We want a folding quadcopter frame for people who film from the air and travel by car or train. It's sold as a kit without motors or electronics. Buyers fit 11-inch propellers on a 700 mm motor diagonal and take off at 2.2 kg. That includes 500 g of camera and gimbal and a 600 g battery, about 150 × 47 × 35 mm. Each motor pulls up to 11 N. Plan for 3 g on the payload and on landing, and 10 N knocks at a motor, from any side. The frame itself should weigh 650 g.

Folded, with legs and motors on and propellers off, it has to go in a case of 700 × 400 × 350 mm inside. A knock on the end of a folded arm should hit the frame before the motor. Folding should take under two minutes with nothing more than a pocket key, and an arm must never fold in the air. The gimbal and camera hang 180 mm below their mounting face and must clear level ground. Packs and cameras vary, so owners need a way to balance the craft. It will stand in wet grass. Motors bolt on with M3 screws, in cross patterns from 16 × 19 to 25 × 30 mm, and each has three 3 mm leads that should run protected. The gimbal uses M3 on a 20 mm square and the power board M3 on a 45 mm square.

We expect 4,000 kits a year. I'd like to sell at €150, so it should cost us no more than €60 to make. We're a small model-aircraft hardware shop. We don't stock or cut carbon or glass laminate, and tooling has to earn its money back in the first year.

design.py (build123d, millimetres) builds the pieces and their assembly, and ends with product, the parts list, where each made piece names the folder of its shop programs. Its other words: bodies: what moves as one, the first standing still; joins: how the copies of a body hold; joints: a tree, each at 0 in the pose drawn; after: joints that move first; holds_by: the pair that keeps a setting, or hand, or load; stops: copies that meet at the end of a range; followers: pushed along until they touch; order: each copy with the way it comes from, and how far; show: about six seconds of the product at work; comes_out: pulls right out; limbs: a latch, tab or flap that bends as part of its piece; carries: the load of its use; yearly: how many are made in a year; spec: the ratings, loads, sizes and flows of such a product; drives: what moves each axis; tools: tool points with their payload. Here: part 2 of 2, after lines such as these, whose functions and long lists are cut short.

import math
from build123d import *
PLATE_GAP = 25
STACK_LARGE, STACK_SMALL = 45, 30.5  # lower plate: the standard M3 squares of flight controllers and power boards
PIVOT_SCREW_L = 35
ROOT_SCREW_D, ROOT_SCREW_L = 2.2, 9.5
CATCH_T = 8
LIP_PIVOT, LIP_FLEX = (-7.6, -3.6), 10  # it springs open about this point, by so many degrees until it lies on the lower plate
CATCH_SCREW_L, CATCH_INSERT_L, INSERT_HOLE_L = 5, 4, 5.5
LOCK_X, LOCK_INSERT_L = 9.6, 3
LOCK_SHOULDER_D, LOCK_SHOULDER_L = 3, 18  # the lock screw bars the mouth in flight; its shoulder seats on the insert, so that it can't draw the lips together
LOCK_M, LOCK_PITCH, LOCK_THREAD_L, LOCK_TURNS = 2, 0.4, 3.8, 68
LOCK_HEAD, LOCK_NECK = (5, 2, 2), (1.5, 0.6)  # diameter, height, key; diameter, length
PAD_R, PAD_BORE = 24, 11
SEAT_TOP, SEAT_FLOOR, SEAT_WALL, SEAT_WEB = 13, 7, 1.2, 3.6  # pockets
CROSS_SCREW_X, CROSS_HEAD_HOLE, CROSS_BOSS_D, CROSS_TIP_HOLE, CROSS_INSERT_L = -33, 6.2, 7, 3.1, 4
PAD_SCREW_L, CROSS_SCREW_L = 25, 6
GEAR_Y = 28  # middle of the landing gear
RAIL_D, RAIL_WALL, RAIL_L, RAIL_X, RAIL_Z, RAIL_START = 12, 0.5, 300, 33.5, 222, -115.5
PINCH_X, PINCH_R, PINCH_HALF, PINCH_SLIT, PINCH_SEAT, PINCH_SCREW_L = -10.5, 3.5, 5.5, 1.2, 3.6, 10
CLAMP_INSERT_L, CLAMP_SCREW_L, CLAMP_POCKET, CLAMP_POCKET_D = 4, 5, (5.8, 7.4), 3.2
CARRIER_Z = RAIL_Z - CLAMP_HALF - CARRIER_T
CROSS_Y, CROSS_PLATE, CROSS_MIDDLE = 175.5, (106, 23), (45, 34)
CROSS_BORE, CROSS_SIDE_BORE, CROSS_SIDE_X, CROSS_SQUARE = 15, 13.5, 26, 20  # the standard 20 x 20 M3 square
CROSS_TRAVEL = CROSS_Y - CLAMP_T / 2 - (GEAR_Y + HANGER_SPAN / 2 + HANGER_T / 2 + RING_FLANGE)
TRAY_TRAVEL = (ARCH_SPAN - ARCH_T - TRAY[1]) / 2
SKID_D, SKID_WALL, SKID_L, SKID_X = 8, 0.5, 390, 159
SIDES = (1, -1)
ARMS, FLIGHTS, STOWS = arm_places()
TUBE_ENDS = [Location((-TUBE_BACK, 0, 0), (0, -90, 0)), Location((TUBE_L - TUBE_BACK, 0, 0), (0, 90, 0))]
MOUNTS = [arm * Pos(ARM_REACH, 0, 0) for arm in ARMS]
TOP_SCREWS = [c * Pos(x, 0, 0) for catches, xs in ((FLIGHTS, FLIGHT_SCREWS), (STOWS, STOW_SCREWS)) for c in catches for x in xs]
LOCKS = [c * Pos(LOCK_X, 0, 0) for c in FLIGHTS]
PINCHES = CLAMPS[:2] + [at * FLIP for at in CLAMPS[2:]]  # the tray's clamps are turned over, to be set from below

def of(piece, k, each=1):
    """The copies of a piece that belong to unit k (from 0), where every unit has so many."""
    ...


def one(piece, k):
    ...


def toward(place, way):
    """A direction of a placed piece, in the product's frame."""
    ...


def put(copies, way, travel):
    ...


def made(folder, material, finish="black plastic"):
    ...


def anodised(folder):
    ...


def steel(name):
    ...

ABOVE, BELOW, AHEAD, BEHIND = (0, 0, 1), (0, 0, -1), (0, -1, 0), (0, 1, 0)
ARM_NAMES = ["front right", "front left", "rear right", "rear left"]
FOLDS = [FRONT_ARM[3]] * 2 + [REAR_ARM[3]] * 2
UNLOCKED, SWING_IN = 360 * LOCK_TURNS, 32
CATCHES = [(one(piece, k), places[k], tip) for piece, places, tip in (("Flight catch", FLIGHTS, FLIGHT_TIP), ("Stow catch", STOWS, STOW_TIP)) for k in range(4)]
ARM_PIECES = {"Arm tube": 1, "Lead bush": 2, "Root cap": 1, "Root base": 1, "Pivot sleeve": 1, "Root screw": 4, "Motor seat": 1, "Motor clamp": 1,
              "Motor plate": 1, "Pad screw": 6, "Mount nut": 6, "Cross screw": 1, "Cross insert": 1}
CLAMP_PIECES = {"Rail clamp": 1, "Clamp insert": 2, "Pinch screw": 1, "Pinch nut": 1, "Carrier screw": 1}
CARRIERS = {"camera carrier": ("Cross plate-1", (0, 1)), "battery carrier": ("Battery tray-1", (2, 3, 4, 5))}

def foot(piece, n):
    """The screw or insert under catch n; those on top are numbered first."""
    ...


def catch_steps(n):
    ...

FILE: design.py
def fit_catches(numbers):
    return [*[put([f"@catch {n + 1}"], ABOVE, 20) for n in numbers], put([foot("Catch screw", n) for n in numbers], BELOW, 15)]


def seat_steps(k):
    return {"group": f"seat {k + 1}", "steps": [{"put": of("Motor seat", k)}, put(of("Cross insert", k), ABOVE, 10)]}


def arm_steps(k):
    return {"group": f"arm {k + 1}", "steps": [
        {"put": of("Arm tube", k)},
        *[put([bush], toward(ARMS[k] * end, ABOVE), 10) for bush, end in zip(of("Lead bush", k, 2), TUBE_ENDS)],
        put(of("Root base", k), BELOW, 20),
        put(of("Root cap", k), ABOVE, 20),
        put(of("Pivot sleeve", k), ABOVE, 30),
        put(of("Root screw", k, 4), ABOVE, 20),
        put([f"@seat {k + 1}"], ABOVE, 20),
        put(of("Cross screw", k), ABOVE, 15),
        put(of("Motor clamp", k), BELOW, 20),
        put(of("Motor plate", k), ABOVE, 15),
        put(of("Pad screw", k, 6), ABOVE, 35),
        put(of("Mount nut", k, 6), BELOW, 15)]}


def swing_in(k):
    """An arm is set on its pivot part folded, and swung into its flight catch."""
    return {**put([f"@arm {k + 1}"], ABOVE, 40), "turn": {"at": list(ARMS[k].position), "axis": [0, 0, SIDES[k % 2]], "angle": SWING_IN}}


def hanger_steps(k):
    return {"group": f"hanger {k + 1}", "steps": [
        {"put": of("Hanger", k)}, put(of("Hanger insert", k, 2), ABOVE, 10), put(of("Hanger ring", k), BEHIND, 15)]}


def clamp_steps(k):
    upper, lower = of("Clamp insert", k, 2)
    return {"group": f"clamp {k + 1}", "steps": [
        {"put": of("Rail clamp", k)}, put([upper], ABOVE, 10), put([lower], BELOW, 10),
        put(of("Pinch nut", k), toward(PINCHES[k], BELOW), 15), put(of("Pinch screw", k), toward(PINCHES[k], ABOVE), 20)]}


def carrier_steps(name):
    plate, clamps = CARRIERS[name]
    return {"group": name, "steps": [
        {"put": [plate]}, *[put([f"@clamp {k + 1}"], ABOVE, 15) for k in clamps], put([one("Carrier screw", k) for k in clamps], BELOW, 15)]}


def pad_load(k, newtons, way):
    return {"on": one("Motor plate", k), "newtons": newtons, "way": list(way), "at": list((MOUNTS[k] * Pos(0, PAD_R - 5, SEAT_TOP)).position)}


# The kit has no supply, drive, board or cable: the owner's motor leads run through the arm tubes.
product = {
    "name": "Folding quadcopter frame kit, 700 mm",
    "yearly": 4000,
    "pieces": {
        "Body plate": anodised("body_plate"),
        "Lower plate": anodised("lower_plate"),
        "Motor plate": anodised("motor_plate"),
        "Cross plate": anodised("cross_plate"),
        "Battery tray": anodised("battery_tray"),
        "Arm tube": anodised("arm_tube"),
        "Rail": anodised("rail"),
        "Skid": anodised("skid"),
        "Spreader": anodised("spreader"),
        "Pivot sleeve": made("pivot_sleeve", "stainless steel 304", "stainless steel"),
        "Root cap": made("root_cap", "PA6-GF30"),
        "Root base": made("root_base", "PA6-GF30"),
        "Motor seat": made("motor_seat", "PA6-GF30"),
        "Motor clamp": made("motor_clamp", "PA6-GF30"),
        "Flight catch": made("flight_catch", "acetal (POM)"),
        "Stow catch": made("stow_catch", "acetal (POM)"),
        "Hanger": made("hanger", "PA6"),
        "Rail clamp": made("rail_clamp", "PA6"),
        "Arch": made("arch", "PA6-GF30"),
        "Tee": made("tee", "PA6"),
        "Hanger ring": made("hanger_ring", "rubber EPDM", "black rubber"),
        "Lead bush": made("lead_bush", "rubber EPDM", "black rubber"),
        "Skid cap": made("skid_cap", "rubber EPDM", "black rubber"),
        "Foam sleeve": made("foam_sleeve", "foam", "#2c2c30 rubber"),
        # Machine screws that have no lock nut carry a thread-locking patch
        "Catch screw": steel(f"ISO4762 M2.5x{CATCH_SCREW_L}"),
        "Hanger screw": steel(f"ISO4762 M2.5x{CATCH_SCREW_L}"),
        "Pivot screw": steel(f"ISO4762 M3x{PIVOT_SCREW_L}"),
        "Lock screw": {**steel(f"shoulder screw {LOCK_SHOULDER_D} x {LOCK_SHOULDER_L}, M{LOCK_M}, A2"), "material": "stainless steel 304", "grams": 1.4,
                       "threads": [{"male": True, "d": LOCK_M, "pitch": LOCK_PITCH, "from": [0, 0, -LOCK_NECK[1]], "to": [0, 0, -LOCK_THREAD_L]}]},
        "Pad screw": steel(f"ISO10642 M2x{PAD_SCREW_L}"),
        "Pinch screw": steel(f"ISO4762 M2x{PINCH_SCREW_L}"),
        "Carrier screw": steel(f"ISO7380 M3x{CLAMP_SCREW_L}"),
        "Cross screw": {"bought": f"ISO7380 M3x{CROSS_SCREW_L}", "finish": "stainless steel"},
        "Root screw": steel(f"TAPPING {ROOT_SCREW_D}x{ROOT_SCREW_L}"),
        "Pivot nut": steel("ISO10511 M3"),
        "Mount nut": steel("ISO4032 M2"),
        "Pinch nut": steel("ISO4032 M2"),
        "Catch insert": {"bought": f"INSERT M2.5x{CATCH_INSERT_L}"},
        "Hanger insert": {"bought": f"INSERT M2.5x{CATCH_INSERT_L}"},
        "Lock insert": {"bought": f"INSERT M{LOCK_M}x{LOCK_INSERT_L}"},
        "Cross insert": {"bought": f"INSERT M3x{CROSS_INSERT_L}"},
        "Clamp insert": {"bought": f"INSERT M3x{CLAMP_INSERT_L}"},
    },
    "bodies": {
        "frame": ["Lower plate-1", "Body plate-1"],
        **{f"{name} lock screw": of("Lock screw", k) for k, name in enumerate(ARM_NAMES)},
        **{f"{name} arm": [c for piece, each in ARM_PIECES.items() for c in of(piece, k, each)] for k, name in enumerate(ARM_NAMES)},
        **{name: [plate] + [c for k in clamps for piece, each in CLAMP_PIECES.items() for c in of(piece, k, each)] for name, (plate, clamps) in CARRIERS.items()},
    },
    "joins": [
        *[[c, CATCHES[n][0], "press"] for n in range(8) for c in [*of("Catch insert", n, 2), foot("Catch insert", n)]],
        *[[one("Lock insert", k), one("Flight catch", k), "press"] for k in range(4)],
        *[[one("Cross insert", k), one("Motor seat", k), "press"] for k in range(4)],
        *[[c, one("Hanger", k), "press"] for k in range(4) for c in of("Hanger insert", k, 2)],
        *[[c, one("Rail clamp", k), "press"] for k in range(6) for c in of("Clamp insert", k, 2)],
        *[[one(half, k), one("Arm tube", k), "clamp"] for k in range(4) for half in ("Root cap", "Root base", "Motor seat", "Motor clamp")],
        *[[one("Pivot sleeve", k), one(half, k), "press"] for k in range(4) for half in ("Root cap", "Root base")],
        *[[c, one("Arm tube", k), "press"] for k in range(4) for c in of("Lead bush", k, 2)],
        *[[one("Hanger ring", k), one("Hanger", k), "snap"] for k in range(4)],
        *[[one("Rail", k % 2), one("Hanger ring", k), "press"] for k in range(4)],
        # The arches' eyes are closed round the rails; the glue only keeps them from sliding
        *[[one("Arch", k // 2), one("Rail", k % 2), "glue"] for k in range(4)],
        *[[c, one("Skid", k), "glue"] for k in range(2) for c in ("Arch-1", "Arch-2", one("Tee", k))],
        *[["Spreader-1", one("Tee", k), "glue"] for k in range(2)],
        *[[one(piece, k), one("Skid", k % 2), "press"] for k in range(4) for piece in ("Foam sleeve", "Skid cap")],
    ],
    "joints": [
        # The pivot nut squeezes both hubs of an arm between the plates, and every clamp of a carrier is pinched; one pair is named for each.
        # Nothing latches a front arm to a rear one: that only has to be folded out of its way first
        *[{"name": f"{name} fold", "type": "hinge", "on": "frame", "moves": f"{name} arm", "at": list(ARMS[k].position), "axis": [0, 0, SIDES[k % 2]],
           "range": [0, FOLDS[k]], "holds_by": ["Body plate-1", one("Root cap", k)],
           "after": {f"{name} lock": UNLOCKED, **({f"{ARM_NAMES[k + 2]} lock": UNLOCKED, f"{ARM_NAMES[k + 2]} fold": FOLDS[k + 2]} if k < 2 else {})}}
          for k, name in enumerate(ARM_NAMES)],
        *[{"name": f"{name} lock", "type": "screw", "on": f"{CATCHES[k][0]} lip", "moves": f"{name} lock screw", "at": list(LOCKS[k].position), "axis": list(ABOVE),
           "pitch": LOCK_PITCH, "range": [0, UNLOCKED], "comes_out": True} for k, name in enumerate(ARM_NAMES)],
        {"name": "camera slide", "type": "slide", "on": "frame", "moves": "camera carrier", "at": [RAIL_X, CROSS_Y, RAIL_Z], "axis": list(BEHIND),
         "range": [-CROSS_TRAVEL, 0], "comes_out": True, "holds_by": ["Rail clamp-1", "Rail-1"]},
        {"name": "battery slide", "type": "slide", "on": "frame", "moves": "battery carrier", "at": [RAIL_X, GEAR_Y, RAIL_Z], "axis": list(BEHIND),
         "range": [-TRAY_TRAVEL, TRAY_TRAVEL], "holds_by": ["Rail clamp-3", "Rail-1"]},
    ],
    "stops": [
        *[{"joint": f"{ARM_NAMES[n % 4]} fold", "at": FOLDS[n % 4] * (n // 4), "between": [one("Arm tube", n % 4), catch]} for n, (catch, *_) in enumerate(CATCHES)],
        {"joint": "camera slide", "at": -CROSS_TRAVEL, "between": ["Rail clamp-1", "Hanger ring-3"]},
        {"joint": "battery slide", "at": -TRAY_TRAVEL, "between": ["Battery tray-1", "Arch-1"]},
        {"joint": "battery slide", "at": TRAY_TRAVEL, "between": ["Battery tray-1", "Arch-2"]},
    ],
    "limbs": [{"name": f"{catch} lip", "of": catch, "box": [[LIP_PIVOT[0], -CATCH_T, -PLATE_GAP], [tip + 1, CATCH_T, LIP_PIVOT[1]]],
               "at": list((place * Pos(LIP_PIVOT[0], 0, LIP_PIVOT[1])).position), "axis": toward(place, BEHIND), "range": [0, LIP_FLEX],
               "with": of("Lock insert", n) * (n < 4)} for n, (catch, place, tip) in enumerate(CATCHES)],
    "followers": [{"joint": f"{catch} lip", "between": [f"{catch} lip", one("Arm tube", n % 4)], "toward": -1} for n, (catch, *_) in enumerate(CATCHES)],
    "drives": [],  # sold with none: the arms and carriers are moved by hand
    "tools": [{"on": "Cross plate-1", "at": [0, CROSS_Y, CARRIER_Z], "payload_kg": 0.5}],
    "carries": [{"on": ["Cross plate-1"], "newtons": 15}, {"on": ["Battery tray-1"], "newtons": 18}],  # 0.5 kg of camera and 0.6 kg of battery, at 3 g
    "order": [
        *[catch_steps(n) for n in range(8)],
        *[seat_steps(k) for k in range(4)],
        *[arm_steps(k) for k in range(4)],
        *[hanger_steps(k) for k in range(4)],
        *[clamp_steps(k) for k in range(6)],
        *[carrier_steps(name) for name in CARRIERS],
        {"group": "tie", "steps": [{"put": ["Spreader-1"]}, *[put(of("Tee", k), (SIDES[k], 0, 0), 30) for k in range(2)]]},
        {"group": "gear", "steps": [{"put": ["Skid-1"]}, put(["@tie"], AHEAD, SKID_L), put(["Arch-1"], AHEAD, SKID_L), put(["Arch-2"], BEHIND, SKID_L),
                                    put(["Skid-2"], AHEAD, SKID_L)]},
        {"put": ["Lower plate-1"]},
        *[put([f"@hanger {k + 1}"], BELOW, 20) for k in range(4)],
        put(of("Hanger screw", 0, 8), ABOVE, 15),
        *fit_catches(range(6)),
        *[swing_in(k) for k in range(4)],
        *fit_catches(range(6, 8)),
        put(["Body plate-1"], ABOVE, 20),
        put(of("Catch screw", 0, len(TOP_SCREWS)), ABOVE, 15),
        put(of("Pivot screw", 0, 4), ABOVE, 45),
        put(of("Pivot nut", 0, 4), BELOW, 15),
        put(of("Lock screw", 0, 4), ABOVE, 35),
        put(["@battery carrier"], BELOW, 40),
        put(["@gear"], BELOW, 40),
        put(of("Rail", 0, 2), BEHIND, RAIL_L),
        put(["@camera carrier"], BEHIND, 30),
        put(of("Foam sleeve", 0, 2), AHEAD, 130),
        put(of("Foam sleeve", 1, 2), BEHIND, 130),
        put(of("Skid cap", 0, 2), AHEAD, 25),
        put(of("Skid cap", 1, 2), BEHIND, 25),
    ],
    "show": [
        {"move": {f"{name} lock": UNLOCKED for name in ARM_NAMES}, "seconds": 0.6},
        {"move": {"rear right fold": FOLDS[2], "rear left fold": FOLDS[3]}, "seconds": 0.8},
        {"move": {"front right fold": FOLDS[0], "front left fold": FOLDS[1]}, "seconds": 1.1},
        {"move": {"front right fold": 0, "front left fold": 0}, "seconds": 1.1},
        {"move": {"rear right fold": 0, "rear left fold": 0}, "seconds": 0.8},
        {"move": {f"{name} lock": 0 for name in ARM_NAMES}, "seconds": 0.6},
        {"move": {"camera slide": -50, "battery slide": 12}, "seconds": 0.7},
        {"move": {"camera slide": 0, "battery slide": 0}, "seconds": 0.7},
    ],
    "spec": {"grams": 650,
             "mates": [["Lower plate-1", f"holes {STACK_LARGE}"], ["Cross plate-1", f"holes {CROSS_SQUARE}"]],
             # Full thrust with 11 inch propellers, twice the take-off weight of 2.2 kg; a motor at 5 g and the whole craft at 3 g on landing
             "loads": [*[pad_load(k, 11, ABOVE) for k in range(4)], pad_load(0, 10, BELOW), {"on": "Lower plate-1", "newtons": 65, "way": list(BELOW)}]},
}
